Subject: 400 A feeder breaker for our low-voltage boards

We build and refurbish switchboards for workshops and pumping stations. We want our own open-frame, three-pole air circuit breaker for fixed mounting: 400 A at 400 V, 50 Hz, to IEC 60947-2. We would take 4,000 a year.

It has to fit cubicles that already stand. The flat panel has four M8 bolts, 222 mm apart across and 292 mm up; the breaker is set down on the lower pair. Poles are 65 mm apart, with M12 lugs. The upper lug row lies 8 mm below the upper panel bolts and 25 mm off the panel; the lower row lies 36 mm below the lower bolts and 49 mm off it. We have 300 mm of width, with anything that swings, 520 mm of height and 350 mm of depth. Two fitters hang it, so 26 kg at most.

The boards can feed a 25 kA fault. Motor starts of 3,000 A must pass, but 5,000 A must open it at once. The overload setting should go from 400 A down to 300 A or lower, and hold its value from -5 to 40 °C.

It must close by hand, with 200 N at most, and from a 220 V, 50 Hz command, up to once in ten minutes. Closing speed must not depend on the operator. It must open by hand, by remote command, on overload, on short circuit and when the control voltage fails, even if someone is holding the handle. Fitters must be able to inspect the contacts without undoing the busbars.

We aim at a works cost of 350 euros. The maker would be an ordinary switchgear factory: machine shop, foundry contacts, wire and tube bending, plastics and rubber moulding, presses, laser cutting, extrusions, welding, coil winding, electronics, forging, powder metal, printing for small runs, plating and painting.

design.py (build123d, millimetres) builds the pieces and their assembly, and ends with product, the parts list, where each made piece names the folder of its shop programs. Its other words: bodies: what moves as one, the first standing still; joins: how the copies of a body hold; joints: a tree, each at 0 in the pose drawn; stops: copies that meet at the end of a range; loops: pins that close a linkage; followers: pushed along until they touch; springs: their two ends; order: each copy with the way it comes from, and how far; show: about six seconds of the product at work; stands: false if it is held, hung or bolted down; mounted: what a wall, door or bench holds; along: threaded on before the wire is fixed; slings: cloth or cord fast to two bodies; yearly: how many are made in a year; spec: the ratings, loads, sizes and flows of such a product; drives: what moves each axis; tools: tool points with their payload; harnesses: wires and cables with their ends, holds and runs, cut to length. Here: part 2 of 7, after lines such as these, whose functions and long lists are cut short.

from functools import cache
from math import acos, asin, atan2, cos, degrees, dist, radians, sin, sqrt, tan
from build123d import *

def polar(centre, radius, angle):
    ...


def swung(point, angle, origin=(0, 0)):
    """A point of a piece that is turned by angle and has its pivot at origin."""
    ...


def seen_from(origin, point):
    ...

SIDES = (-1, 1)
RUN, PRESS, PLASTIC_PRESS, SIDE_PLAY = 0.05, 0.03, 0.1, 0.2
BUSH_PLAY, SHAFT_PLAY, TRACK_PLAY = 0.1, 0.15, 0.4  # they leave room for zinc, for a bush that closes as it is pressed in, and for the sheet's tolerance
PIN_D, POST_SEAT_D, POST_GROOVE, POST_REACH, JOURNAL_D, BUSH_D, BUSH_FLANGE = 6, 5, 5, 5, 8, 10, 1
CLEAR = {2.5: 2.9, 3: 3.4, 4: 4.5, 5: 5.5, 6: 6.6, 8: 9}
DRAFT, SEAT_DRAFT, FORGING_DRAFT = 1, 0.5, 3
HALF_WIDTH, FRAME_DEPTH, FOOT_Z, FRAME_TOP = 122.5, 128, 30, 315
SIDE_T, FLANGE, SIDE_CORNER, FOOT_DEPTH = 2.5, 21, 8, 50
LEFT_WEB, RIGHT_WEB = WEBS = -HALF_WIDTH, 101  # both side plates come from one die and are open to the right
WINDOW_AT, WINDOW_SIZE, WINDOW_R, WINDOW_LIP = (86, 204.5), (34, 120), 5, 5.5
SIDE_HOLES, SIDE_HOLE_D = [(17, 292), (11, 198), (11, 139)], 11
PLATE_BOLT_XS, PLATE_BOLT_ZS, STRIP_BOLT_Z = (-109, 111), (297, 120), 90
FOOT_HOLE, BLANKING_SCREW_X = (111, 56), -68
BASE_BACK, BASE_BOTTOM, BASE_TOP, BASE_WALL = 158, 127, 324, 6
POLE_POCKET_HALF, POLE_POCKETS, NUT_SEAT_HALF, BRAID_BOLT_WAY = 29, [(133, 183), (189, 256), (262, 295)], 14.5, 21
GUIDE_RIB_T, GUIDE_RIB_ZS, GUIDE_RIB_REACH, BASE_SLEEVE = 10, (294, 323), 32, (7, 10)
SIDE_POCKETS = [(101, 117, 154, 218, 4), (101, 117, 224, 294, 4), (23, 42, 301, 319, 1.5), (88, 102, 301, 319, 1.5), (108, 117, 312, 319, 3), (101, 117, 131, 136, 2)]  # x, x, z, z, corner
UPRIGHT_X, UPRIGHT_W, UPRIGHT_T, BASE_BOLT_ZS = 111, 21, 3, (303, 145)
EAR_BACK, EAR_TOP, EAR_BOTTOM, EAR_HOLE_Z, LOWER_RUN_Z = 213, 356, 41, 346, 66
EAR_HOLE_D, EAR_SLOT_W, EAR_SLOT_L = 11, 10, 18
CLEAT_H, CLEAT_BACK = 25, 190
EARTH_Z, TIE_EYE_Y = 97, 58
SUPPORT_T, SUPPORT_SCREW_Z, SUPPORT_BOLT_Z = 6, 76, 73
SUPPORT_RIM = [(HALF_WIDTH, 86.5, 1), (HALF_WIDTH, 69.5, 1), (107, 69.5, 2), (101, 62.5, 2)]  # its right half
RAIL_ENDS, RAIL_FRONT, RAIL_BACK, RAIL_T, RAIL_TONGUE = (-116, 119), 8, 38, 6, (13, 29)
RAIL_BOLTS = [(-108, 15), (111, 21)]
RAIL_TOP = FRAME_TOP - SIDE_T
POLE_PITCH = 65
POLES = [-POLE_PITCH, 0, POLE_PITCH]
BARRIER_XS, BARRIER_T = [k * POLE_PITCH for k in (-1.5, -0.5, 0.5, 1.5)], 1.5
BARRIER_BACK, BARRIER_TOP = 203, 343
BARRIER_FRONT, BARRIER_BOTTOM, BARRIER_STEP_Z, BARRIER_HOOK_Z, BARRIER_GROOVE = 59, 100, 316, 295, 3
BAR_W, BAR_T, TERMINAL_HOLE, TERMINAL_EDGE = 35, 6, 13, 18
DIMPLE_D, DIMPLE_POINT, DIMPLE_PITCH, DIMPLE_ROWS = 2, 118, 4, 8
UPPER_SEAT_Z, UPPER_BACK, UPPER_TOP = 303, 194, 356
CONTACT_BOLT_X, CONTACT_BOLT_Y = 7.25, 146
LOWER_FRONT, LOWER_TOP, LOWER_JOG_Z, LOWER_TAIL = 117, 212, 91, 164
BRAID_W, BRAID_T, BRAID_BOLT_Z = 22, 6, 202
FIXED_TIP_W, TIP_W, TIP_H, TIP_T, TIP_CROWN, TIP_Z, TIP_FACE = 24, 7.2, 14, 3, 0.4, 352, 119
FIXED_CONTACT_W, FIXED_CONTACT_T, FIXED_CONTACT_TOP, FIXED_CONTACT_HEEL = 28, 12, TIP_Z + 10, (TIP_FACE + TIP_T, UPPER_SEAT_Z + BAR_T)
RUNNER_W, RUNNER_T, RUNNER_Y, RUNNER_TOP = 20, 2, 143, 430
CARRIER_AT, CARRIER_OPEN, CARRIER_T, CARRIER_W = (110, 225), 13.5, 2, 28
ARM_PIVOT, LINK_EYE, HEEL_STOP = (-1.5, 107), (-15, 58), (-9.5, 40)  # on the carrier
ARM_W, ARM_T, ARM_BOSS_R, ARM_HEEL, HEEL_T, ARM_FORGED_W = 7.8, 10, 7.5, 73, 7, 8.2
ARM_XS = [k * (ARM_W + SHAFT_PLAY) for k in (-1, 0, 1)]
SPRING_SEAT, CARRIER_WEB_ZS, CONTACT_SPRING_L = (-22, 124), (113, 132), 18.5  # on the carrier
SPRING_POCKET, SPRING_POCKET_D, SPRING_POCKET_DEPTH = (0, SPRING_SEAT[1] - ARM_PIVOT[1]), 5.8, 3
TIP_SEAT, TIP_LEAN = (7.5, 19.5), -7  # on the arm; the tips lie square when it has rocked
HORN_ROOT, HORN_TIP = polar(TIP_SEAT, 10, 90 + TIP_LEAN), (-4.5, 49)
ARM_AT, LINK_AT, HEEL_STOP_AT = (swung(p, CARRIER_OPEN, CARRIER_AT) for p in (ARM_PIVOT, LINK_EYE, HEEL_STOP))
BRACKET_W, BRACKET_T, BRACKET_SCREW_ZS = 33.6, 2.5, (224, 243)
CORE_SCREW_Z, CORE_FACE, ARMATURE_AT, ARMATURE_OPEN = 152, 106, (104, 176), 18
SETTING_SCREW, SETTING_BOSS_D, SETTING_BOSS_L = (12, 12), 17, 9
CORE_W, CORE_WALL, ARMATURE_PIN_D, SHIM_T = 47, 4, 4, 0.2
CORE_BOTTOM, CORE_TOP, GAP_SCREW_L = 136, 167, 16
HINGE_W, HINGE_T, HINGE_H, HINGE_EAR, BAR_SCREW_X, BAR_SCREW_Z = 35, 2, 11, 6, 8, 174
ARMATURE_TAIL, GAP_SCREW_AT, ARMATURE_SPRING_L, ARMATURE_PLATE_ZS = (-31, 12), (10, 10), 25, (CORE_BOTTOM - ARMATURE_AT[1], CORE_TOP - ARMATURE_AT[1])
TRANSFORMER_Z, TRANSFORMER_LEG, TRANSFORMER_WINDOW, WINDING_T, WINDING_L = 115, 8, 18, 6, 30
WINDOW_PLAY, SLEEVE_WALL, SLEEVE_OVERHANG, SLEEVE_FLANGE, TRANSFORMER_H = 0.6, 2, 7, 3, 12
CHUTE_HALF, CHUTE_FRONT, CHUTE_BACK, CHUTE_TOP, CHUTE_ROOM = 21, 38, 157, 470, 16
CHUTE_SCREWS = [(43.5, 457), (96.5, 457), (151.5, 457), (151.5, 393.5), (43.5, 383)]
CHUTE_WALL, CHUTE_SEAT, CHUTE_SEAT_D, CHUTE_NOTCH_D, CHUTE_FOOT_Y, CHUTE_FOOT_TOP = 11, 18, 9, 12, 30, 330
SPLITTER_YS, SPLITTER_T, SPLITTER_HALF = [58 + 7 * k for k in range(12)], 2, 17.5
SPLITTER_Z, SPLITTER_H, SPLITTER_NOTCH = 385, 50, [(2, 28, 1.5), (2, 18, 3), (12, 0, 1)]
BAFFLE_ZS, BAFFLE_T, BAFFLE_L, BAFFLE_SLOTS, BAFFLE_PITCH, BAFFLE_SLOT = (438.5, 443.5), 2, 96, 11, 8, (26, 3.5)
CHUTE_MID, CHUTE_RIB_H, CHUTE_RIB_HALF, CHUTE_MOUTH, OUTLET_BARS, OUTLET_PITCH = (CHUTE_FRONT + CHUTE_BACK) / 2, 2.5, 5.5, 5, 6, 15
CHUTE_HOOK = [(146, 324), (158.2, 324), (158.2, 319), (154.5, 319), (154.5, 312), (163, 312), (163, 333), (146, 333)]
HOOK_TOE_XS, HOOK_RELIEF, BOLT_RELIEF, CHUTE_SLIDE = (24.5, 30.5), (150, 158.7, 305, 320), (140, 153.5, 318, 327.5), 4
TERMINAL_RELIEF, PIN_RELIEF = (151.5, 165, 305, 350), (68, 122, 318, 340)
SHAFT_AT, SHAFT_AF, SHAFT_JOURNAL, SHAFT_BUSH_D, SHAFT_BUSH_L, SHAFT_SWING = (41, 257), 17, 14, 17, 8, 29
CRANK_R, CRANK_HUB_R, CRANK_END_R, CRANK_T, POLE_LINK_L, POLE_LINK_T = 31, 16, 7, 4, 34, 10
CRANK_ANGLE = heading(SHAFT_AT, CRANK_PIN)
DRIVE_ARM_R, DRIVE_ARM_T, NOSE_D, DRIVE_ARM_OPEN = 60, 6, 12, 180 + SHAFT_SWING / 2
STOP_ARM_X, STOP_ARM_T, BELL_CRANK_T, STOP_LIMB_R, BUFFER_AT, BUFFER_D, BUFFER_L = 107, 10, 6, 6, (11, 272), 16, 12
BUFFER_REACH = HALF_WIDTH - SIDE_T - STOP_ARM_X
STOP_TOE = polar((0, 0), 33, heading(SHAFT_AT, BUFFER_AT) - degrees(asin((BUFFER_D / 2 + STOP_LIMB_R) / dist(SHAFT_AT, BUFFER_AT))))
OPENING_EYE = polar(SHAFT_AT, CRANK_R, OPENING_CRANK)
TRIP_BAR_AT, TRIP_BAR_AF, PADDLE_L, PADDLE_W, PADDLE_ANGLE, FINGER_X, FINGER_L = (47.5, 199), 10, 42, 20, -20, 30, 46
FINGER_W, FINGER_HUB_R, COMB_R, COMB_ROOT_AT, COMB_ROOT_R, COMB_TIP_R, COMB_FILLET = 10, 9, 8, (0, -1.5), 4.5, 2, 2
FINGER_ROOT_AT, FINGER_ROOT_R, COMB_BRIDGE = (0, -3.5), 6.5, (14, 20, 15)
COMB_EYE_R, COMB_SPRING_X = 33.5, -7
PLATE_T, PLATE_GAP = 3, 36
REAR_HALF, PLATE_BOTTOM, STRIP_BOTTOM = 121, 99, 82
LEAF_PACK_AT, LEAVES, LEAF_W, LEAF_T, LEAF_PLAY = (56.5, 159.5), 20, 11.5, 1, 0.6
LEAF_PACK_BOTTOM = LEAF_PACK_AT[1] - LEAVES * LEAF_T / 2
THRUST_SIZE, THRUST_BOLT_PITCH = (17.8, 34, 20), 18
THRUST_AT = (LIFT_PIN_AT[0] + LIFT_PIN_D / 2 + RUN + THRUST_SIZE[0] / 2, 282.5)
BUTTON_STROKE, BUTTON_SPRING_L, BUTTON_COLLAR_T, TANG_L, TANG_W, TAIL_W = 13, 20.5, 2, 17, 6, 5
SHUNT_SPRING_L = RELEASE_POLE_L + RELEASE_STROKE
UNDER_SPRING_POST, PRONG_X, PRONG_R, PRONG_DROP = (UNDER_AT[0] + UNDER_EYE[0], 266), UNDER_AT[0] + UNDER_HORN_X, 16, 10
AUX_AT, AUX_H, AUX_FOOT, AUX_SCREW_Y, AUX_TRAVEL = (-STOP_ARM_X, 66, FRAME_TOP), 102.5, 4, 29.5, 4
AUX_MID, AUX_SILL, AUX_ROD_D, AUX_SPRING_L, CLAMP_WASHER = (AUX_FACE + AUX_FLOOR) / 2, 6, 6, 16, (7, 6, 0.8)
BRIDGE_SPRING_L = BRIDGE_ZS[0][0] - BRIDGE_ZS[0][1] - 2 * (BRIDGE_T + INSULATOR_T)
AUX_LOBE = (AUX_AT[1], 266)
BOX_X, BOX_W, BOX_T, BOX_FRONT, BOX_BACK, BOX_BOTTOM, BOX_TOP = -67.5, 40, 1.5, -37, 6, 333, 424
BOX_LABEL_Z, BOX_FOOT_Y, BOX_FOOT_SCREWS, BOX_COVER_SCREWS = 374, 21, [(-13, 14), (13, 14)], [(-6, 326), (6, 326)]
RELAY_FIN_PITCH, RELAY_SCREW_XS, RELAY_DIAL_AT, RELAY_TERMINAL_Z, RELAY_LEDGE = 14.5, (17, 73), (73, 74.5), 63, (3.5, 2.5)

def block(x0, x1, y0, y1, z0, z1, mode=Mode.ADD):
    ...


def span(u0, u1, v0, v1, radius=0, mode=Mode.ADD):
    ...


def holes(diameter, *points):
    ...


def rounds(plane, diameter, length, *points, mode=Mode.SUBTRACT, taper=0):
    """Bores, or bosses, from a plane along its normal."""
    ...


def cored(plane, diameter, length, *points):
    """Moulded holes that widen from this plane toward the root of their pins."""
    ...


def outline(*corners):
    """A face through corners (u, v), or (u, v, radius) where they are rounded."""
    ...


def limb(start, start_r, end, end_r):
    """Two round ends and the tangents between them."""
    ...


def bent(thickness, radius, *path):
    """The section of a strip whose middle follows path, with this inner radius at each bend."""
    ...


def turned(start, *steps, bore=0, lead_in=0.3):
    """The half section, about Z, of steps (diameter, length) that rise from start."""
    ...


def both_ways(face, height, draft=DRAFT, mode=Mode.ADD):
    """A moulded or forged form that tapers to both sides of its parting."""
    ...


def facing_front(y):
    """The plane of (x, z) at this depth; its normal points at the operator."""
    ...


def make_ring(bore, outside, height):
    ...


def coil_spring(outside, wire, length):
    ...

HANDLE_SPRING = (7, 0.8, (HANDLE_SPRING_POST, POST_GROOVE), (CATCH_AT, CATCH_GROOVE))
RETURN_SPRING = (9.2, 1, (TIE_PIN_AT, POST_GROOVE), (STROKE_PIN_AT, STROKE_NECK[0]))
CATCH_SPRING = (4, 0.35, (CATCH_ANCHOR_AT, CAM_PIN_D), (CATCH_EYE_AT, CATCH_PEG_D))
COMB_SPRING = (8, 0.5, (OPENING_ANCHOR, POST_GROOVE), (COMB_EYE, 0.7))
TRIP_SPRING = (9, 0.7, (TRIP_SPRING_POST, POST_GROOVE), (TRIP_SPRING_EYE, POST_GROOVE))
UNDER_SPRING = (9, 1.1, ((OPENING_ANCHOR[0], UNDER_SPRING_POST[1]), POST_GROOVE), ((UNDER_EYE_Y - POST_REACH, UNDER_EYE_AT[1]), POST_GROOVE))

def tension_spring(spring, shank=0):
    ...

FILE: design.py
def make_handle_spring():
    return tension_spring(HANDLE_SPRING, shank=1.5)


def make_return_spring():
    return tension_spring(RETURN_SPRING)


def make_catch_spring():
    return tension_spring(CATCH_SPRING)


def make_comb_spring():
    return tension_spring(COMB_SPRING)


def make_trip_spring():
    return tension_spring(TRIP_SPRING)


def make_contact_spring():
    return coil_spring(5.5, 0.9, CONTACT_SPRING_L)


def make_armature_spring():
    return coil_spring(9.4, 1.1, ARMATURE_SPRING_L)


def make_button_spring():
    return coil_spring(10.2, 0.7, BUTTON_SPRING_L)


def make_shunt_spring():
    return coil_spring(6.5, 0.4, SHUNT_SPRING_L)


def make_undervoltage_spring():
    return tension_spring(UNDER_SPRING)


def make_switch_spring():
    return coil_spring(9, 0.7, AUX_SPRING_L)


def make_bridge_spring():
    return coil_spring(4, 0.35, BRIDGE_SPRING_L)


# ================================================================ frame
SIDE_RIM = [(0, FOOT_Z, SIDE_CORNER), (FOOT_DEPTH, FOOT_Z, 12), (FRAME_DEPTH, BASE_BOTTOM, 12), (FRAME_DEPTH, FRAME_TOP, SIDE_CORNER), (0, FRAME_TOP, SIDE_CORNER)]
SWITCH_ROD_HOLE = (AUX_AT[0] - LEFT_WEB, AUX_AT[1])
SWITCH_FOOT_HOLES = [(SWITCH_ROD_HOLE[0], AUX_AT[1] + s * AUX_SCREW_Y) for s in SIDES]
RAIL_SLOT = [(RAIL_TONGUE[end] + SIDES[end] * SIDE_PLAY, RAIL_TOP - low * (RAIL_T + SIDE_PLAY)) for end, low in ((0, 1), (1, 1), (1, 0), (0, 0))]
TIE_WALL_SLOT = [(TIE_EYE_Y + u, FRAME_TOP + v, 1) for u, v in ((-4, -7.5), (4, -7.5), (4, -4.5), (-4, -4.5))]
TIE_FLANGE_SLOT = [(u, TIE_EYE_Y + v, 1) for u, v in ((4.5, -4), (7.5, -4), (7.5, 4), (4.5, 4))]


def side_tray(inset, depth):
    """All that lies within a side plate's outer face or, one thickness in, its inner face."""
    with BuildPart() as tray:
        with BuildSketch(Plane.YZ.offset(inset)):
            add(outline(*SIDE_RIM))
            if inset:
                offset(amount=-inset)
            with Locations(WINDOW_AT):
                RectangleRounded(*[size + 2 * inset for size in WINDOW_SIZE], WINDOW_R + inset, mode=Mode.SUBTRACT)
        extrude(amount=depth - inset)
        fillet(tray.faces().sort_by(Axis.X)[0].outer_wire().edges(), 2 * SIDE_T - inset)
        fillet(tray.faces().sort_by(Axis.X)[0].inner_wires()[0].edges(), 2 + SIDE_T - inset)
    return tray.part


def flange_holes(web):
    """Bolt holes in the front, rear and top flange of the side plate whose web stands here."""
    k = WEBS.index(web)
    fronts = [(SIDES[k] * FOOT_HOLE[0], FOOT_HOLE[1]), *[(PLATE_BOLT_XS[k], z) for z in (*PLATE_BOLT_ZS, STRIP_BOLT_Z)]]
    return [[(x - web, v) for x, v in bolts] for bolts in (fronts, [(SIDES[k] * UPRIGHT_X, z) for z in BASE_BOLT_ZS], [RAIL_BOLTS[k]])]


def side_plate(web):
    """A pressed tray, its outer face on x = 0, with a plunged hand window."""
    fronts, rears, tops = flange_holes(web)
    with BuildPart() as plate:
        add(side_tray(0, FLANGE))
        add(side_tray(SIDE_T, FLANGE), mode=Mode.SUBTRACT)
        with BuildSketch(Plane.YZ.offset(WINDOW_LIP)):
            with Locations(WINDOW_AT):
                Rectangle(*[size + 4 * SIDE_T for size in WINDOW_SIZE])
        extrude(amount=FLANGE, mode=Mode.SUBTRACT)
        rounds(Plane.YZ, SIDE_HOLE_D, SIDE_T, *SIDE_HOLES, BUFFER_AT)
        rounds(Plane.YZ, SHAFT_BUSH_D, SIDE_T, SHAFT_AT)
        rounds(Plane.YZ, BUSH_D, SIDE_T, TRIP_BAR_AT)
        rounds(facing_front(SIDE_T), CLEAR[6], SIDE_T, *fronts)
        rounds(facing_front(FRAME_DEPTH), CLEAR[6], SIDE_T, *rears)
        rounds(Plane.XY.offset(RAIL_TOP), CLEAR[6], SIDE_T, *tops)
    return plate.part


def make_left_side_plate():
    with BuildPart() as plate:
        add(side_plate(LEFT_WEB))
        rounds(Plane.XY.offset(RAIL_TOP), CLEAR[6], SIDE_T, SWITCH_ROD_HOLE)
        rounds(Plane.XY.offset(RAIL_TOP), 4, SIDE_T, *SWITCH_FOOT_HOLES)
        extrude(Plane.YZ * outline(*TIE_WALL_SLOT), 1.2 * SIDE_T, mode=Mode.SUBTRACT)  # a cable tie goes round the bend between the two slots
        extrude(Plane.XY.offset(FRAME_TOP) * outline(*TIE_FLANGE_SLOT), -1.2 * SIDE_T, mode=Mode.SUBTRACT)
    return plate.part


def make_right_side_plate():
    with BuildPart() as plate:
        add(side_plate(RIGHT_WEB))
        extrude(Plane.YZ * outline(*RAIL_SLOT), 2 * SIDE_T, mode=Mode.SUBTRACT)  # lets the top rail's tongue through
    return plate.part


BASE_DEPTH, NOTCH_HALF, CONTACT_NUT_Z = BASE_BACK - FRAME_DEPTH, BAR_W / 2 + 0.5, POLE_POCKETS[-1][1]


def make_base():
    """Its front face lies on y = 0."""
    pad, back, rib = FRAME_DEPTH - LOWER_FRONT - BAR_T, facing_front(BASE_DEPTH), CARRIER_W / 2 + TRACK_PLAY
    with BuildPart() as base:
        with BuildSketch(back):
            span(-HALF_WIDTH, HALF_WIDTH, BASE_BOTTOM, BASE_TOP, 2)
        extrude(amount=BASE_DEPTH, taper=SEAT_DRAFT)
        with BuildSketch(Plane.XY.offset(UPPER_SEAT_Z)):
            for x in POLES:
                span(x - NOTCH_HALF, x + NOTCH_HALF, -2, BASE_DEPTH + 2)
        extrude(amount=BASE_TOP - UPPER_SEAT_Z, taper=-DRAFT, mode=Mode.SUBTRACT)
        with BuildSketch(back):
            for x in POLES:
                for z0, z1 in POLE_POCKETS:
                    span(x - POLE_POCKET_HALF, x + POLE_POCKET_HALF, z0, z1, 4)
            for s in SIDES:
                for x0, x1, z0, z1, corner in SIDE_POCKETS:
                    span(s * x0, s * x1, z0, z1, corner)
        extrude(amount=BASE_DEPTH - BASE_WALL, taper=DRAFT, mode=Mode.SUBTRACT)
        for x in POLES:
            block(x - NUT_SEAT_HALF, x + NUT_SEAT_HALF, CONTACT_BOLT_Y - FRAME_DEPTH - 6.5, BASE_DEPTH, CONTACT_NUT_Z - 2, CONTACT_NUT_Z, Mode.SUBTRACT)
        with BuildSketch(facing_front(0)):
            for x in POLES:
                span(x - BAR_W / 2, x + BAR_W / 2, CORE_TOP + 1, POLE_POCKETS[0][1], 2)
        extrude(amount=pad, taper=DRAFT)
        with BuildSketch(facing_front(0)):
            for x in POLES:
                for s in SIDES:
                    span(x + s * rib, x + s * (rib + GUIDE_RIB_T), *GUIDE_RIB_ZS, 2)
        extrude(amount=GUIDE_RIB_REACH, taper=SEAT_DRAFT)
        chamfer(base.edges().group_by(Axis.Y)[0], 1.2)
        for x in BARRIER_XS:
            block(x - (BARRIER_T + SIDE_PLAY) / 2, x + (BARRIER_T + SIDE_PLAY) / 2, 0, BARRIER_GROOVE, BASE_BOTTOM, BASE_TOP, Mode.SUBTRACT)
        cored(facing_front(0), BASE_SLEEVE[1] + SIDE_PLAY, -BASE_DEPTH, *[(s * UPRIGHT_X, z) for s in SIDES for z in BASE_BOLT_ZS])
        cored(facing_front(0), BRAID_BOLT_WAY, -BASE_WALL, *[(x, BRAID_BOLT_Z) for x in POLES])
        cored(facing_front(-pad), CLEAR[5], -BASE_WALL - pad, *[(x + s * BAR_SCREW_X, BAR_SCREW_Z) for x in POLES for s in SIDES])
        cored(facing_front(0), CLEAR[5], -BASE_DEPTH, *[(x, z) for x in POLES for z in BRACKET_SCREW_ZS])
        cored(Plane.XY.offset(CONTACT_NUT_Z - 1), CLEAR[6], 10, *[(x + s * CONTACT_BOLT_X, CONTACT_BOLT_Y - FRAME_DEPTH) for x in POLES for s in SIDES])
    return base.part


@cache
def make_base_sleeve():
    """The base's bolts clamp upright and side plate on it, metal to metal: it carries the earth from the earth bolt to the frame"""
    return make_ring(*BASE_SLEEVE, BASE_DEPTH)


@cache
def make_upright():
    """Its ears take M8 bolts on a flat panel; its seat on the base is y = 0."""
    half, ear = UPRIGHT_T / 2, EAR_BACK - BASE_BACK - UPRIGHT_T / 2
    with BuildPart() as upright:
        extrude(Plane.YZ * bent(UPRIGHT_T, UPRIGHT_T, (ear, EAR_TOP), (ear, BASE_TOP - half), (half, BASE_TOP - half),
                                (half, LOWER_RUN_Z + half), (ear, LOWER_RUN_Z + half), (ear, EAR_BOTTOM)), UPRIGHT_W / 2, both=True)
        with BuildSketch(facing_front(ear + half)):
            with Locations((0, EAR_HOLE_Z)):
                Circle(EAR_HOLE_D / 2)
            with Locations((0, EAR_BOTTOM)):
                SlotOverall(2 * EAR_SLOT_L, EAR_SLOT_W, rotation=90)
        extrude(amount=UPRIGHT_T, mode=Mode.SUBTRACT)
        fillet(upright.edges().filter_by(Axis.Y).group_by(Axis.Z)[0], 2)
        seat = facing_front(UPRIGHT_T)
        rounds(seat, CLEAR[6], UPRIGHT_T, *[(0, z) for z in BASE_BOLT_ZS])
        rounds(seat, CLEAR[8], UPRIGHT_T, (0, EARTH_Z))
        rounds(seat, 4, UPRIGHT_T, (0, SUPPORT_SCREW_Z))
    return upright.part


@cache
def make_cleat():
    """Backs the upright under its upper ear."""
    half, leg, depth = SIDE_T / 2, UPRIGHT_X - HALF_WIDTH + SIDE_T / 2, CLEAT_BACK - BASE_BACK - UPRIGHT_T
    with BuildPart() as cleat:
        extrude(bent(SIDE_T, 2, (10, half), (leg, half), (leg, depth - half), (4, depth - half)), CLEAT_H / 2, both=True)
        rounds(facing_front(SIDE_T), CLEAR[6], SIDE_T, (0, 0))
        extrude(facing_front(depth) * limb((0, 0), 6.5, (10, 0), 6.5), SIDE_T, mode=Mode.SUBTRACT)  # lets the bolt through
    return cleat.part


def make_bar_support():
    """Steadies the three lower bars; its seat on the uprights is y = 0."""
    with BuildPart() as support:
        extrude(facing_front(0) * outline(*SUPPORT_RIM, *[(-x, z, r) for x, z, r in SUPPORT_RIM[::-1]]), SUPPORT_T, taper=DRAFT)
        with BuildSketch(facing_front(0)):  # pads
            with Locations(*[(x, SUPPORT_BOLT_Z) for x in POLES]):
                RectangleRounded(BAR_W, 15, 2)
        extrude(amount=BASE_BACK - LOWER_TAIL, taper=DRAFT)
        cored(facing_front(0), CLEAR[4], SUPPORT_T, *[(s * UPRIGHT_X, SUPPORT_SCREW_Z) for s in SIDES])
        for length in (SUPPORT_T, BASE_BACK - LOWER_TAIL):
            cored(facing_front(0), CLEAR[6], length, *[(x, SUPPORT_BOLT_Z) for x in POLES])
    return support.part


def make_top_rail():
    """Hangs under the top flanges of both side plates."""
    with BuildPart() as rail:
        with BuildSketch():
            span(RAIL_ENDS[0], RIGHT_WEB - 0.5, RAIL_FRONT, RAIL_BACK, 2)
            span(*RAIL_ENDS, *RAIL_TONGUE, 2)
            holes(6, *RAIL_BOLTS)
            holes(5, *[(x, CHUTE_FOOT_Y) for x in POLES])
            holes(4, *[(BOX_X + x, y) for x, y in BOX_FOOT_SCREWS])
        extrude(amount=RAIL_T)
    return rail.part


def make_cross_strip():
    with BuildPart() as strip:
        with BuildSketch():
            span(-REAR_HALF, REAR_HALF, STRIP_BOTTOM - STRIP_BOLT_Z, PLATE_BOTTOM - 0.5 - STRIP_BOLT_Z, 1.5)
            holes(CLEAR[6], *[(x, 0) for x in PLATE_BOLT_XS])
            holes(CLEAR[4], *[(x, 0) for x in RELAY_SCREW_XS])
            holes(4, (BLANKING_SCREW_X, 0))  # a spare fixing
        extrude(amount=PLATE_T)
    return strip.part


@cache
def make_barrier():
    """Slides down a groove in the base, hooks over its top and is bonded there."""
    edge = FRAME_DEPTH + BARRIER_GROOVE
    with BuildPart() as barrier:
        extrude(outline((BARRIER_FRONT, BARRIER_BOTTOM, 3), (edge, BARRIER_BOTTOM), (edge, BASE_TOP), (BASE_BACK, BASE_TOP), (BASE_BACK, BARRIER_HOOK_Z), (BARRIER_BACK, BARRIER_HOOK_Z, 1),
                        (BARRIER_BACK, BARRIER_TOP, 1), (CHUTE_FRONT, BARRIER_TOP, 1), (CHUTE_FRONT, BARRIER_STEP_Z, 1), (BARRIER_FRONT, BARRIER_STEP_Z, 3)), BARRIER_T)
    return barrier.part


# ================================================================ poles, drawn about each pole's middle plane
DIMPLE_DEPTH, DIMPLE_LINES = DIMPLE_D / 2 / tan(radians(DIMPLE_POINT / 2)), [DIMPLE_PITCH * (k - (DIMPLE_ROWS - 1) / 2) for k in range(DIMPLE_ROWS)]
DIMPLES = [(u, v) for u in DIMPLE_LINES for v in DIMPLE_LINES if dist((0, 0), (u, v)) > TERMINAL_HOLE / 2 + DIMPLE_D]


def dimpled(y, z):
    """The field on the front of a bar, round its terminal hole; spotted with a drill instead of coined"""
    with Locations(facing_front(y + DIMPLE_DEPTH / 2)):
        with Locations(*[(u, z + v) for u, v in DIMPLES]):
            Cone(0, DIMPLE_D / 2, DIMPLE_DEPTH, mode=Mode.SUBTRACT)


def upper_bar_blank():
    y, z = UPPER_BACK - BAR_T / 2, UPPER_SEAT_Z + BAR_T / 2
    with BuildPart() as bar:
        extrude(Plane.YZ * bent(BAR_T, 1.2 * BAR_T, (FRAME_DEPTH + 3, z), (y, z), (y, UPPER_TOP)), BAR_W / 2, both=True)
        rounds(facing_front(UPPER_BACK), TERMINAL_HOLE, BAR_T, (0, UPPER_TOP - TERMINAL_EDGE))
        rounds(Plane.XY.offset(UPPER_SEAT_Z), 6, BAR_T, *[(s * CONTACT_BOLT_X, CONTACT_BOLT_Y) for s in SIDES])
    return bar.part


@cache
def make_upper_bar():
    """The dimpled front of its end takes an M12 lug or busbar; the bolt, 35 or 40 long, is put in from behind before the breaker is hung. Its head stays 9 mm off the panel, and the chute lifts past its end.

    The fixed contact's bolts are tapped in it, so that no contact pressure goes through the base.
    """
    with BuildPart() as bar:
        add(upper_bar_blank())
        dimpled(UPPER_BACK - BAR_T, UPPER_TOP - TERMINAL_EDGE)
    return bar.part


def lower_bar_blank():
    inner, tail = LOWER_FRONT + BAR_T / 2, LOWER_TAIL + BAR_T / 2
    with BuildPart() as bar:
        extrude(Plane.YZ * bent(BAR_T, 1.2 * BAR_T, (inner, LOWER_TOP), (inner, LOWER_JOG_Z), (tail, LOWER_JOG_Z), (tail, 0)), BAR_W / 2, both=True)
        rounds(facing_front(LOWER_TAIL), TERMINAL_HOLE, -BAR_T, (0, TERMINAL_EDGE))
        rounds(facing_front(LOWER_TAIL), 6, -BAR_T, (0, SUPPORT_BOLT_Z))
        rounds(facing_front(LOWER_FRONT), 8, -BAR_T, (0, BRAID_BOLT_Z))
        rounds(facing_front(LOWER_FRONT), 5, -BAR_T, *[(s * BAR_SCREW_X, BAR_SCREW_Z) for s in SIDES])
        rounds(facing_front(LOWER_FRONT), CLEAR[4], -BAR_T, (0, CORE_SCREW_Z))
    return bar.part


@cache
def make_lower_bar():
    """The dimpled front of its end takes an M12 lug or busbar. The braid's bolt is screwed through it from behind; head and nut clamp copper only, between conical washers."""
    with BuildPart() as bar:
        add(lower_bar_blank())
        dimpled(LOWER_TAIL, TERMINAL_EDGE)
    return bar.part


@cache
def make_fixed_contact():
    """A slice of drawn angle, thick enough to take the closing blow although brazing has softened it."""
    (y, z), t = FIXED_CONTACT_HEEL, FIXED_CONTACT_T
    with BuildPart() as contact:
        extrude(Plane.YZ * outline((y, z), (BASE_BACK, z), (BASE_BACK, z + t), (y + t, z + t), (y + t, FIXED_CONTACT_TOP), (y, FIXED_CONTACT_TOP)), FIXED_CONTACT_W / 2, both=True)
        rounds(Plane.XY.offset(z), CLEAR[6], t, *[(s * CONTACT_BOLT_X, CONTACT_BOLT_Y) for s in SIDES])
    return contact.part


@cache
def make_arc_runner():
    y = FIXED_CONTACT_HEEL[0] + FIXED_CONTACT_T + RUNNER_T / 2
    with BuildPart() as runner:
        extrude(Plane.YZ * bent(RUNNER_T, 4, (y, TIP_Z - 6), (y, TIP_Z + 14), (RUNNER_Y, SPLITTER_Z - 2), (RUNNER_Y, RUNNER_TOP)), RUNNER_W / 2, both=True)
    return runner.part


def crowned_tip(width):
    """Brazed on z = 0; the face is crowned so that the pair rolls as it wipes."""
    with BuildPart() as tip:
        with BuildSketch(Plane.YZ):
            with BuildLine():
                Polyline((-TIP_H / 2, TIP_T - TIP_CROWN), (-TIP_H / 2, 0), (TIP_H / 2, 0), (TIP_H / 2, TIP_T - TIP_CROWN))
                ThreePointArc((TIP_H / 2, TIP_T - TIP_CROWN), (0, TIP_T), (-TIP_H / 2, TIP_T - TIP_CROWN))
            make_face()
        extrude(amount=width / 2, both=True)
    return tip.part


@cache
def make_fixed_tip():
    return crowned_tip(FIXED_TIP_W)


@cache
def make_contact_tip():
    return crowned_tip(TIP_W)


def contact_arm_forging():
    """About its pin, with an arcing horn above the tip; it parts on y = 0 and along the back of the horn."""
    half, boss, crest, lean = ARM_T / 2, ARM_BOSS_R, ARM_FORGED_W / 2, tan(radians(FORGING_DRAFT))
    heel, side = [(y, abs(y) * lean - ARM_HEEL) for y in (-half, 0, HEEL_T - half)], crest - 12 * lean
    with BuildPart() as arm:
        extrude(Plane.YZ * outline(*heel, (half, -12, 8), (boss, -4, 6), (boss, 4, 6), (*polar(TIP_SEAT, -9, 90 + TIP_LEAN), 8), (*HORN_ROOT, 6), (*HORN_TIP, 1.5),
                                   (HORN_TIP[0] - 4, HORN_TIP[1] - 2, 1.5), (-half, 34, 8), (-half, 12, 8), (-boss, 4, 6), (-boss, -4, 6), (-half, -12, 8)), crest, both=True)
        extrude(outline((crest, 0), (side, 12), (-side, 12), (-crest, 0), (-side, -12), (side, -12)), ARM_HEEL + 1, both=True, mode=Mode.INTERSECT)
    return arm.part


@cache
def make_contact_arm():
    """Three share a pole's current, so each tip feels a ninth of a single tip's repulsion.

    The pin lies close under the tip: the current's loop pushes the long tail forward, which presses the tip on harder than it is repelled.
    """
    with BuildPart() as arm:
        add(contact_arm_forging())
        for s in SIDES:
            block(s * ARM_W / 2, s * ARM_W, -ARM_T, ARM_T, -ARM_HEEL, ARM_HEEL, Mode.SUBTRACT)
        rounds(Plane.YZ.offset(-ARM_W / 2), PIN_D, ARM_W, (0, 0))
        rounds(facing_front(-ARM_T / 2), SPRING_POCKET_D, -SPRING_POCKET_DEPTH, SPRING_POCKET)
    return arm.part


@cache
def make_carrier():
    """A channel about its pivot: two cheeks, and a web that seats the contact springs."""
    cheek, web, (bridge, top) = (CARRIER_W - CARRIER_T) / 2, SPRING_SEAT[0] - CARRIER_T / 2, CARRIER_WEB_ZS
    with BuildPart() as carrier:
        extrude(Plane.XY.offset(bridge) * bent(CARRIER_T, CARRIER_T, (-cheek, 10), (-cheek, web), (cheek, web), (cheek, 10)), top - bridge)
        for s in SIDES:
            block(s * cheek - CARRIER_T / 2, s * cheek + CARRIER_T / 2, web, 10, -10, bridge)
        with BuildSketch(Plane.YZ):
            add(outline((-7, -7, 6), (8, -7, 6), (8, 60, 20), (5.5, bridge - 1, 6), (-12, top, 4), (-25, top), (-25, bridge), (-16, bridge, 2), (-16, bridge - 7, 3), (-22, bridge - 15, 5),
                        (-22, 50, 8), (-7, 16, 20)))
            holes(PIN_D, (0, 0), ARM_PIVOT, LINK_EYE, HEEL_STOP)
        extrude(amount=CARRIER_W, both=True, mode=Mode.INTERSECT)
    return carrier.part


@cache
def make_pivot_bracket():
    cheek, back = (BRACKET_W - BRACKET_T) / 2, FRAME_DEPTH - CARRIER_AT[0]
    with BuildPart() as bracket:
        extrude(Plane.XY.offset(-10) * bent(BRACKET_T, BRACKET_T, (-cheek, -10), (-cheek, back - BRACKET_T / 2), (cheek, back - BRACKET_T / 2), (cheek, -10)), 40)
        with BuildSketch(Plane.YZ):
            add(outline((-8, -8, 7), (back, -8), (back, 25), (8, 25, 3), (-8, 5, 7)))
            holes(PIN_D, (0, 0))
        extrude(amount=BRACKET_W, both=True, mode=Mode.INTERSECT)
        rounds(facing_front(back), 5, BRACKET_T, *[(0, z - CARRIER_AT[1]) for z in BRACKET_SCREW_ZS])
    return bracket.part


@cache
def make_braid():
    lug, tail = LOWER_FRONT - BRAID_T / 2, [swung(((HEEL_T - ARM_T) / 2, -ARM_HEEL - back), CARRIER_OPEN, ARM_AT) for back in (8, 0)]
    with BuildPart() as braid:
        extrude(Plane.YZ * bent(BRAID_T, 4, (lug, BRAID_BOLT_Z - 9), (lug, LOWER_TOP + 3), (lug + 3, 222), (lug + 3, 232), *tail), BRAID_W / 2, both=True)
        for x in ARM_XS[::2]:
            block(x / 2 - SIDE_PLAY, x / 2 + SIDE_PLAY, 0, FRAME_DEPTH, LOWER_TOP, FRAME_TOP, Mode.SUBTRACT)
        rounds(facing_front(LOWER_FRONT), CLEAR[8], BRAID_T, (0, BRAID_BOLT_Z))
    return braid.part


@cache
def make_pole_link():
    """Parts on z = 0. Two ribs lengthen the creepage path from the live carrier to the earthed crank."""
    half = POLE_LINK_T / 2
    with BuildPart() as link:
        with BuildSketch() as plan:
            add(limb((0, 0), 7, (POLE_LINK_L, 0), 7))
            with Locations((POLE_LINK_L / 2, 0)):
                with GridLocations(5, 1, 2, 1):
                    RectangleRounded(2.5, 19, 1)
        both_ways(plan.sketch, half)
        rounds(Plane.XY.offset(-half), PIN_D, POLE_LINK_T, (0, 0), (POLE_LINK_L, 0))
    return link.part

@cache
def make_release_core():
    """A U round the lower bar. No other iron spans its legs, so that all its flux crosses the armature's gaps."""
    web, leg = LOWER_FRONT + BAR_T + CORE_WALL / 2, (CORE_W - CORE_WALL) / 2
    with BuildPart() as core:
        extrude(Plane.XY.offset(CORE_BOTTOM) * bent(CORE_WALL, 2, (-leg, CORE_FACE), (-leg, web), (leg, web), (leg, CORE_FACE)), CORE_TOP - CORE_BOTTOM)
        rounds(facing_front(web + CORE_WALL / 2), 4, CORE_WALL, (0, CORE_SCREW_Z))
    return core.part


@cache
def make_armature_bracket():
    """Non-magnetic; it lies on the front of the lower bar, above the core, and carries the armature's pin."""
    web, cheek, tip = LOWER_FRONT - HINGE_T / 2, (HINGE_W - HINGE_T) / 2, ARMATURE_AT[0] - HINGE_EAR
    root, low, high, top = LOWER_FRONT - 2.5 * HINGE_T, BAR_SCREW_Z - HINGE_H / 2, BAR_SCREW_Z + HINGE_H / 2, ARMATURE_AT[1] + HINGE_EAR
    with BuildPart() as bracket:
        extrude(Plane.XY.offset(low) * bent(HINGE_T, HINGE_T, (-cheek, tip), (-cheek, web), (cheek, web), (cheek, tip)), top - low)
        with BuildSketch(Plane.YZ):
            add(outline((tip, low, 5), (LOWER_FRONT, low), (LOWER_FRONT, high), (root, high), (root - 5, top, 3), (tip, top, 5)))
            holes(ARMATURE_PIN_D, ARMATURE_AT)
        extrude(amount=HINGE_W, both=True, mode=Mode.INTERSECT)
        rounds(facing_front(LOWER_FRONT), CLEAR[5], HINGE_T, *[(s * BAR_SCREW_X, BAR_SCREW_Z) for s in SIDES])
    return bracket.part


ARMATURE_FACE = CORE_FACE - ARMATURE_AT[0] - SHIM_T
ARMATURE_SPRING_SEAT = swung(seen_from(ARMATURE_AT, (LOWER_FRONT - ARMATURE_SPRING_L, CORE_SCREW_Z)), ARMATURE_OPEN)
SETTING_FACE = Plane((0, *ARMATURE_SPRING_SEAT), x_dir=(1, 0, 0), z_dir=(0, *polar((0, 0), 1, ARMATURE_OPEN))).offset(-SETTING_BOSS_L)
SPRING_MOUTH_Z = ARMATURE_SPRING_SEAT[1] + (ARMATURE_FACE - ARMATURE_SPRING_SEAT[0]) * tan(radians(ARMATURE_OPEN))
ARMATURE_BOSS, ARMATURE_BORE, ARMATURE_HEEL_T = HINGE_W / 2 - HINGE_T - 0.3, ARMATURE_PIN_D + 0.1, 6


def armature_casting():
    """About its pin, as it lies on the core: the plate with the setting screw's boss below, the heel for the gap screw above, the tail toward the trip bar."""
    with BuildPart() as armature:
        rounds(SETTING_FACE, SETTING_BOSS_D, ARMATURE_SPRING_L, (0, 0), mode=Mode.ADD)
        split(bisect_by=facing_front(ARMATURE_FACE))
        block(-CORE_W / 2, CORE_W / 2, ARMATURE_FACE - 4.5, ARMATURE_FACE, *ARMATURE_PLATE_ZS)
        fillet(armature.edges().filter_by(GeomType.ELLIPSE).group_by(Axis.Y)[0], 1)
        with BuildSketch(Plane.YZ):
            span(ARMATURE_FACE - 4.5, ARMATURE_FACE, ARMATURE_PLATE_ZS[1], 0)
            Circle(4.5)
            span(-ARMATURE_HEEL_T / 2, ARMATURE_HEEL_T / 2, 0, ARMATURE_TAIL[1] + 2.5, 1)
        extrude(amount=ARMATURE_BOSS, both=True)
        with BuildSketch(Plane.YZ):
            add(limb((0, 0), 4, (-20, ARMATURE_TAIL[1]), 2.5))
            add(limb((-20, ARMATURE_TAIL[1]), 2.5, ARMATURE_TAIL, 2.5))
        extrude(amount=5, both=True)
    return armature.part


@cache
def make_armature():
    """The setting screw is its spring's seat, and is turned until it picks up at 4000 A. It then runs free for 7 degrees and strikes the trip comb, so the latch's friction doesn't set the current."""
    with BuildPart() as armature:
        add(armature_casting())
        rounds(SETTING_FACE, SETTING_SCREW[0], ARMATURE_SPRING_L, (0, 0))
        rounds(Plane.YZ.offset(-ARMATURE_BOSS), ARMATURE_BORE, 2 * ARMATURE_BOSS, (0, 0))
        rounds(facing_front(ARMATURE_HEEL_T / 2), 4, ARMATURE_HEEL_T, GAP_SCREW_AT)
    return armature.part


@cache
def make_residual_shim():
    """Keeps the armature off the core's iron, so that it drops when the fault is cleared."""
    with BuildPart() as shim:
        with BuildSketch():
            span(-CORE_W / 2, CORE_W / 2, *ARMATURE_PLATE_ZS, 1)
            holes(14, (0, SPRING_MOUTH_Z))
        extrude(amount=SHIM_T)
    return shim.part


SLEEVE_W, SLEEVE_T = (size + WINDOW_PLAY + 2 * SLEEVE_WALL for size in (BAR_W, BAR_T))


@cache
def make_transformer_sleeve():
    """A CT window on the 35 x 6 bar, to whose back it is bonded. The coated core sits on its flange, with 9 mm or more of creepage to bare copper."""
    seat, window = Plane.XY.offset(-TRANSFORMER_H / 2), Plane.XY.offset(TRANSFORMER_H / 2 + SLEEVE_OVERHANG)
    with BuildPart() as sleeve:
        for rim, length in ((0, TRANSFORMER_H + SLEEVE_OVERHANG), (0, -SLEEVE_OVERHANG), (SLEEVE_FLANGE, -SLEEVE_WALL)):
            with BuildSketch(seat):
                RectangleRounded(SLEEVE_W + 2 * rim, SLEEVE_T + 2 * rim, 1 + rim)
            extrude(amount=length, taper=SEAT_DRAFT)
        with BuildSketch(window):
            Rectangle(BAR_W + WINDOW_PLAY, BAR_T + WINDOW_PLAY)
        extrude(amount=-TRANSFORMER_H - 2 * SLEEVE_OVERHANG, taper=-SEAT_DRAFT, mode=Mode.SUBTRACT)
    return sleeve.part


@cache
def make_transformer_core():
    side, rear = (SLEEVE_W + WINDOW_PLAY) / 2, (SLEEVE_T + WINDOW_PLAY) / 2
    with BuildPart() as core:
        with BuildSketch():
            span(-side - TRANSFORMER_LEG, side + TRANSFORMER_LEG, -TRANSFORMER_WINDOW - TRANSFORMER_LEG, rear + TRANSFORMER_LEG, 3)
            span(-side, side, -TRANSFORMER_WINDOW, rear, mode=Mode.SUBTRACT)
        extrude(amount=TRANSFORMER_H / 2, both=True)
    return core.part


@cache
def make_transformer_coil():
    with BuildPart() as coil:
        with BuildSketch():
            RectangleRounded(TRANSFORMER_LEG + 2 * WINDING_T, TRANSFORMER_H + 2 * WINDING_T, WINDING_T)
            Rectangle(TRANSFORMER_LEG, TRANSFORMER_H, mode=Mode.SUBTRACT)
        extrude(amount=WINDING_L / 2, both=True)
    return coil.part


# ================================================================ arc chutes
def chute_hook_relief():
    """Room for the fixed contact and for the base beside it; what is left beyond is the hook's toe."""
    with BuildPart() as relief:
        with BuildSketch(Plane.YZ):
            span(*HOOK_RELIEF)
        extrude(amount=HOOK_TOE_XS[0], taper=SEAT_DRAFT)
    return relief.part


@cache
def plain_chute_half():
    """Parts on x = 0. Grooves hold the splitters and baffles, and ribs cross the outlet. The foot is screwed to the top rail, and a hook holds the back down in a pocket of the base."""
    front, back, floor = CHUTE_FRONT + CHUTE_WALL, CHUTE_BACK - CHUTE_WALL, Plane.YZ.offset(CHUTE_ROOM)
    with BuildPart() as half:
        extrude(Plane.YZ * outline((CHUTE_FRONT, RAIL_TOP), (front, RAIL_TOP), (front, BASE_TOP), (CHUTE_BACK, BASE_TOP), (CHUTE_BACK, CHUTE_TOP), (CHUTE_FRONT, CHUTE_TOP)),
                CHUTE_HALF, taper=SEAT_DRAFT)
        fillet(half.edges().filter_by(Axis.Z).group_by(Axis.X)[-1].sort_by(SortBy.LENGTH)[-2:], 2.2)
        with BuildSketch(Plane.YZ):  # ribs cover the seam in front and behind
            span(CHUTE_FRONT - CHUTE_RIB_H, CHUTE_FRONT + 2, RAIL_TOP, CHUTE_TOP)
            span(CHUTE_BACK - 2, CHUTE_BACK + CHUTE_RIB_H, TERMINAL_RELIEF[3] - 2, CHUTE_TOP)
        extrude(amount=CHUTE_RIB_HALF, taper=SEAT_DRAFT)
        fillet(half.edges().filter_by(Axis.Z).filter_by_position(Axis.X, CHUTE_RIB_HALF - 1, CHUTE_RIB_HALF + 1), 1.2)
        with BuildSketch(Plane.YZ):
            span(CHUTE_FOOT_Y - 7, CHUTE_FRONT + 2, RAIL_TOP, CHUTE_FOOT_TOP)
        extrude(amount=9, taper=SEAT_DRAFT)
        extrude(Plane.YZ * outline(*CHUTE_HOOK), HOOK_TOE_XS[1], taper=SEAT_DRAFT)
        add(chute_hook_relief(), mode=Mode.SUBTRACT)
        with BuildSketch(Plane.YZ):  # room for the arc, for the heads of the contact's bolts, and for the terminal's bolt and nut as the chute comes off
            span(front, back, RAIL_TOP - 5, CHUTE_TOP + 5)
            span(*BOLT_RELIEF)
            span(*TERMINAL_RELIEF, 2)
        extrude(amount=CHUTE_ROOM, taper=SEAT_DRAFT, mode=Mode.SUBTRACT)
        with BuildSketch(floor):
            with Locations((CHUTE_MID, CHUTE_SCREWS[1][1])):
                with GridLocations(OUTLET_PITCH, 1, OUTLET_BARS, 1):
                    RectangleRounded(4.5, 15.5, 1)
                Rectangle(OUTLET_PITCH, 13)
        extrude(amount=-CHUTE_ROOM, taper=DRAFT)
        with BuildSketch(Plane.YZ):
            span(CHUTE_FRONT + 4, CHUTE_BACK - 4, CHUTE_TOP - CHUTE_MOUTH, CHUTE_TOP + CHUTE_MOUTH)
        extrude(amount=CHUTE_HALF - 3.5, taper=SEAT_DRAFT, mode=Mode.SUBTRACT)
        with BuildSketch(floor):
            with Locations(*[(y, SPLITTER_Z + SPLITTER_H / 2 + SIDE_PLAY) for y in SPLITTER_YS]):
                Rectangle(SPLITTER_T + 0.3, SPLITTER_H + 2 * SIDE_PLAY)
            with Locations(*[(CHUTE_MID, z + BAFFLE_T / 2 + SIDE_PLAY) for z in BAFFLE_ZS]):
                Rectangle(BAFFLE_L + 2 * SIDE_PLAY, BAFFLE_T + 2 * SIDE_PLAY)
            span(*PIN_RELIEF, 3)  # the ends of the contact arms' pin swing here
        extrude(amount=SPLITTER_HALF + SIDE_PLAY - CHUTE_ROOM, mode=Mode.SUBTRACT)
        cored(Plane.YZ, CLEAR[4], CHUTE_HALF, *CHUTE_SCREWS)
        rounds(Plane.XY.offset(RAIL_TOP), CLEAR[5], CHUTE_FOOT_TOP - RAIL_TOP, (0, CHUTE_FOOT_Y))
    return half.part


def seated_chute_half(middle_d):
    """The seats of the screws or nuts near an end are notches that are open to it."""
    with BuildPart() as half:
        add(plain_chute_half())
        with BuildSketch(Plane.YZ.offset(CHUTE_SEAT)):
            for y, z in CHUTE_SCREWS:
                if abs(y - CHUTE_MID) > OUTLET_PITCH:
                    add(limb((y, z), CHUTE_NOTCH_D / 2, (2 * y - CHUTE_MID, z), CHUTE_NOTCH_D / 2))
            with Locations(CHUTE_SCREWS[1]):
                Circle(middle_d / 2)
        extrude(amount=CHUTE_HALF - CHUTE_SEAT, mode=Mode.SUBTRACT)
    return half.part


@cache
def make_right_chute_half():
    """All its seats take the socket for an M4 nut."""
    return seated_chute_half(CHUTE_NOTCH_D)


@cache
def make_left_chute_half():
    with BuildPart() as half:
        add(seated_chute_half(CHUTE_SEAT_D))
        mirror(about=Plane.YZ, mode=Mode.REPLACE)
    return half.part


@cache
def make_splitter():
    half = [*SPLITTER_NOTCH, (SPLITTER_HALF, 0, 1), (SPLITTER_HALF, SPLITTER_H, 1)]
    with BuildPart() as plate:
        extrude(outline(*half, *[(-x, z, r) for x, z, r in half[::-1]]), SPLITTER_T)
    return plate.part


@cache
def make_baffle():
    """Insulating, so that it can't bridge the splitters. The slots lie off the middle, so that a reversed pair leaves no straight way out."""
    with BuildPart() as baffle:
        with BuildSketch():
            RectangleRounded(2 * SPLITTER_HALF, BAFFLE_L, 1)
            with Locations((0, BAFFLE_PITCH / 4)):
                with GridLocations(1, BAFFLE_PITCH, 1, BAFFLE_SLOTS):
                    SlotOverall(*BAFFLE_SLOT, mode=Mode.SUBTRACT)
        extrude(amount=BAFFLE_T)
    return baffle.part


# ================================================================ main shaft and trip bar
def make_main_shaft():
    """Hexagon bar, whose flats set the arms' angles; they are spaced in a jig and welded, and the shaft is then straightened."""
    shoulder = SHAFT_BUSH_L + SIDE_PLAY
    with BuildPart() as shaft:
        with BuildSketch(Plane.XY.offset(LEFT_WEB + shoulder)):
            RegularPolygon(SHAFT_AF / 2, 6, major_radius=False)
        extrude(amount=RIGHT_WEB - LEFT_WEB - shoulder - BUSH_FLANGE - SIDE_PLAY)
        revolve(turned(LEFT_WEB - BUSH_FLANGE, (SHAFT_JOURNAL - SHAFT_PLAY, RIGHT_WEB - LEFT_WEB + SHAFT_BUSH_L + BUSH_FLANGE), lead_in=0.8), Axis.Z)
    return shaft.part


def shaft_seat(arm_angle):
    """The hexagon in an arm that points this way."""
    RegularPolygon((SHAFT_AF + RUN) / 2, 6, major_radius=False, rotation=CRANK_ANGLE - arm_angle, mode=Mode.SUBTRACT)


@cache
def make_pole_crank():
    """A pair drives each pole."""
    with BuildPart() as crank:
        with BuildSketch():
            add(limb((0, 0), CRANK_HUB_R, (CRANK_R, 0), CRANK_END_R))
            shaft_seat(CRANK_ANGLE)
            holes(PIN_D, (CRANK_R, 0))
        extrude(amount=CRANK_T)
    return crank.part


def make_drive_arm():
    """Its round nose works in the slider's window."""
    with BuildPart() as arm:
        with BuildSketch():
            add(limb((0, 0), CRANK_HUB_R, (30, 0), 7))
            add(limb((30, 0), 7, (DRIVE_ARM_R - 2, 0), 4))
            with Locations((DRIVE_ARM_R, 0)):
                Circle(NOSE_D / 2)
            shaft_seat(DRIVE_ARM_OPEN)
        extrude(amount=DRIVE_ARM_T)
    return arm.part


def make_stop_arm():
    """One limb lies on the left buffer, the other lifts the auxiliary switch. The 2.6 J of an opening squeeze both buffers 1.4 mm."""
    with BuildPart() as arm:
        with BuildSketch():
            Circle(SHAFT_AF / 2 + STOP_ARM_T)
            for end in (STOP_TOE, seen_from(SHAFT_AT, AUX_LOBE)):
                add(limb((0, 0), STOP_LIMB_R, end, STOP_LIMB_R))
            shaft_seat(0)
        extrude(amount=STOP_ARM_T)
    return arm.part


@cache
def make_bell_crank():
    """An opening spring hooks in one limb; the other limb of the right one lies on its buffer."""
    eye = seen_from(SHAFT_AT, OPENING_EYE)
    with BuildPart() as crank:
        with BuildSketch():
            add(limb((0, 0), CRANK_HUB_R, eye, CRANK_END_R))
            add(limb((0, 0), STOP_LIMB_R, STOP_TOE, STOP_LIMB_R))
            shaft_seat(0)
            holes(PIN_D, eye)
        extrude(amount=BELL_CRANK_T)
    return crank.part


@cache
def make_buffer_pin():
    """Plug welded into the side plate."""
    with BuildPart() as pin:
        revolve(turned(0, (SIDE_HOLE_D - RUN, SIDE_T), (14, BUFFER_REACH - BUFFER_L / 2), (10, BUFFER_L)), Axis.Z)
    return pin.part


def make_buffer():
    return make_ring(9.7, BUFFER_D, BUFFER_L)


def make_trip_bar():
    bush = BUSH_FLANGE + PLATE_T
    with BuildPart() as bar:
        with BuildSketch(Plane.XY.offset(LEFT_WEB + PLATE_T + SIDE_PLAY)):
            RegularPolygon(TRIP_BAR_AF / 2, 6, major_radius=False)
        extrude(amount=RIGHT_WEB - LEFT_WEB - bush - 2 * SIDE_PLAY)
        revolve(turned(LEFT_WEB - BUSH_FLANGE, (JOURNAL_D - BUSH_PLAY, RIGHT_WEB - LEFT_WEB + bush), lead_in=0.5), Axis.Z)
    return bar.part


COMB_HALF = POLE_PITCH + PADDLE_W / 2


def trip_finger_blank():
    with BuildSketch() as blank:
        Circle(FINGER_HUB_R)
        add(limb(FINGER_ROOT_AT, FINGER_ROOT_R, (-FINGER_L, 0), COMB_TIP_R))
        fillet(vertices().sort_by_distance((-FINGER_HUB_R, 3, 0))[0], COMB_FILLET)
    return blank.sketch


def make_trip_finger():
    """Lifts the trip arm. It takes the blow of all three armatures from the trip bar's hexagon, which would load a moulded finger to 92 MPa"""
    with BuildPart() as finger:
        with BuildSketch():
            add(trip_finger_blank())
            RegularPolygon((TRIP_BAR_AF + RUN) / 2, 6, major_radius=False, mode=Mode.SUBTRACT)
        extrude(amount=FINGER_W / 2, both=True)
    return finger.part


def make_trip_comb():
    """Insulates the trip bar, and parts on y = 0: a paddle under each armature; to the front, a prong over the undervoltage release and a notched arm for its spring.

    It is moulded round the trip bar and the steel finger; a bridge under the finger keeps it in one piece.
    """
    with BuildPart() as comb:
        with BuildSketch(Plane.XZ, mode=Mode.PRIVATE) as plan:
            for x in POLES:
                span(COMB_R / 2, PADDLE_L + 2 * COMB_TIP_R, x - PADDLE_W / 2, x + PADDLE_W / 2)
        both_ways(plan.sketch, COMB_R)
        with BuildSketch(Plane.XY.offset(-HALF_WIDTH)):
            Circle(COMB_R)
            for reach in (PADDLE_L, -FINGER_L):
                add(limb(COMB_ROOT_AT, COMB_ROOT_R, (reach, 0), COMB_TIP_R))
            fillet(vertices().sort_by_distance((0, 0, 0))[:4], COMB_FILLET)
        extrude(amount=2 * HALF_WIDTH, mode=Mode.INTERSECT)
        Cylinder(COMB_R, 2 * COMB_HALF + 4)
        extrude(Plane.XY.offset(PRONG_X) * limb((0, 0), 3, (-PRONG_R - 2, 0), 2), 4, both=True)
        rounds(Plane.XZ, 5, PRONG_DROP, (-PRONG_R, PRONG_X), mode=Mode.ADD, taper=DRAFT)
        fillet(comb.edges().group_by(Axis.Y)[0], 2)
        with BuildSketch(Plane.XY.offset(COMB_SPRING_X)):
            add(limb((0, 0), 3, (-COMB_EYE_R - 2.5, 0), 2.8))
            add(limb((-COMB_EYE_R, 1), 1, (-COMB_EYE_R, 6), 3), mode=Mode.SUBTRACT)
        extrude(amount=1.25, both=True)
        with BuildSketch(Plane.XZ):  # the bridge
            span(-COMB_BRIDGE[0] / 2, COMB_BRIDGE[0] / 2, -FINGER_X - COMB_BRIDGE[1] / 2, -FINGER_X + COMB_BRIDGE[1] / 2, 2)
        extrude(amount=COMB_BRIDGE[2], taper=DRAFT)
        extrude(Plane.XY.offset(-FINGER_X) * trip_finger_blank(), FINGER_W / 2, both=True, mode=Mode.SUBTRACT)
        with BuildSketch():
            RegularPolygon(TRIP_BAR_AF / 2, 6, major_radius=False)
        extrude(amount=HALF_WIDTH, both=True, mode=Mode.SUBTRACT)
    return comb.part


# ================================================================ mechanism: plates and what stands between them
THRUST_BOLTS = [(THRUST_AT[0], THRUST_AT[1] + s * THRUST_BOLT_PITCH / 2) for s in SIDES]


def leaf_window():
    """The buffer's leaves lie in it, and bear on its upper edge when the lever lands."""
    half = LEAF_W / 2 + LEAF_PLAY
    span(LEAF_PACK_AT[0] - half, LEAF_PACK_AT[0] + half, LEAF_PACK_BOTTOM, LEAF_PACK_BOTTOM + LEAVES * LEAF_T + LEAF_PLAY, LEAF_PLAY, Mode.SUBTRACT)
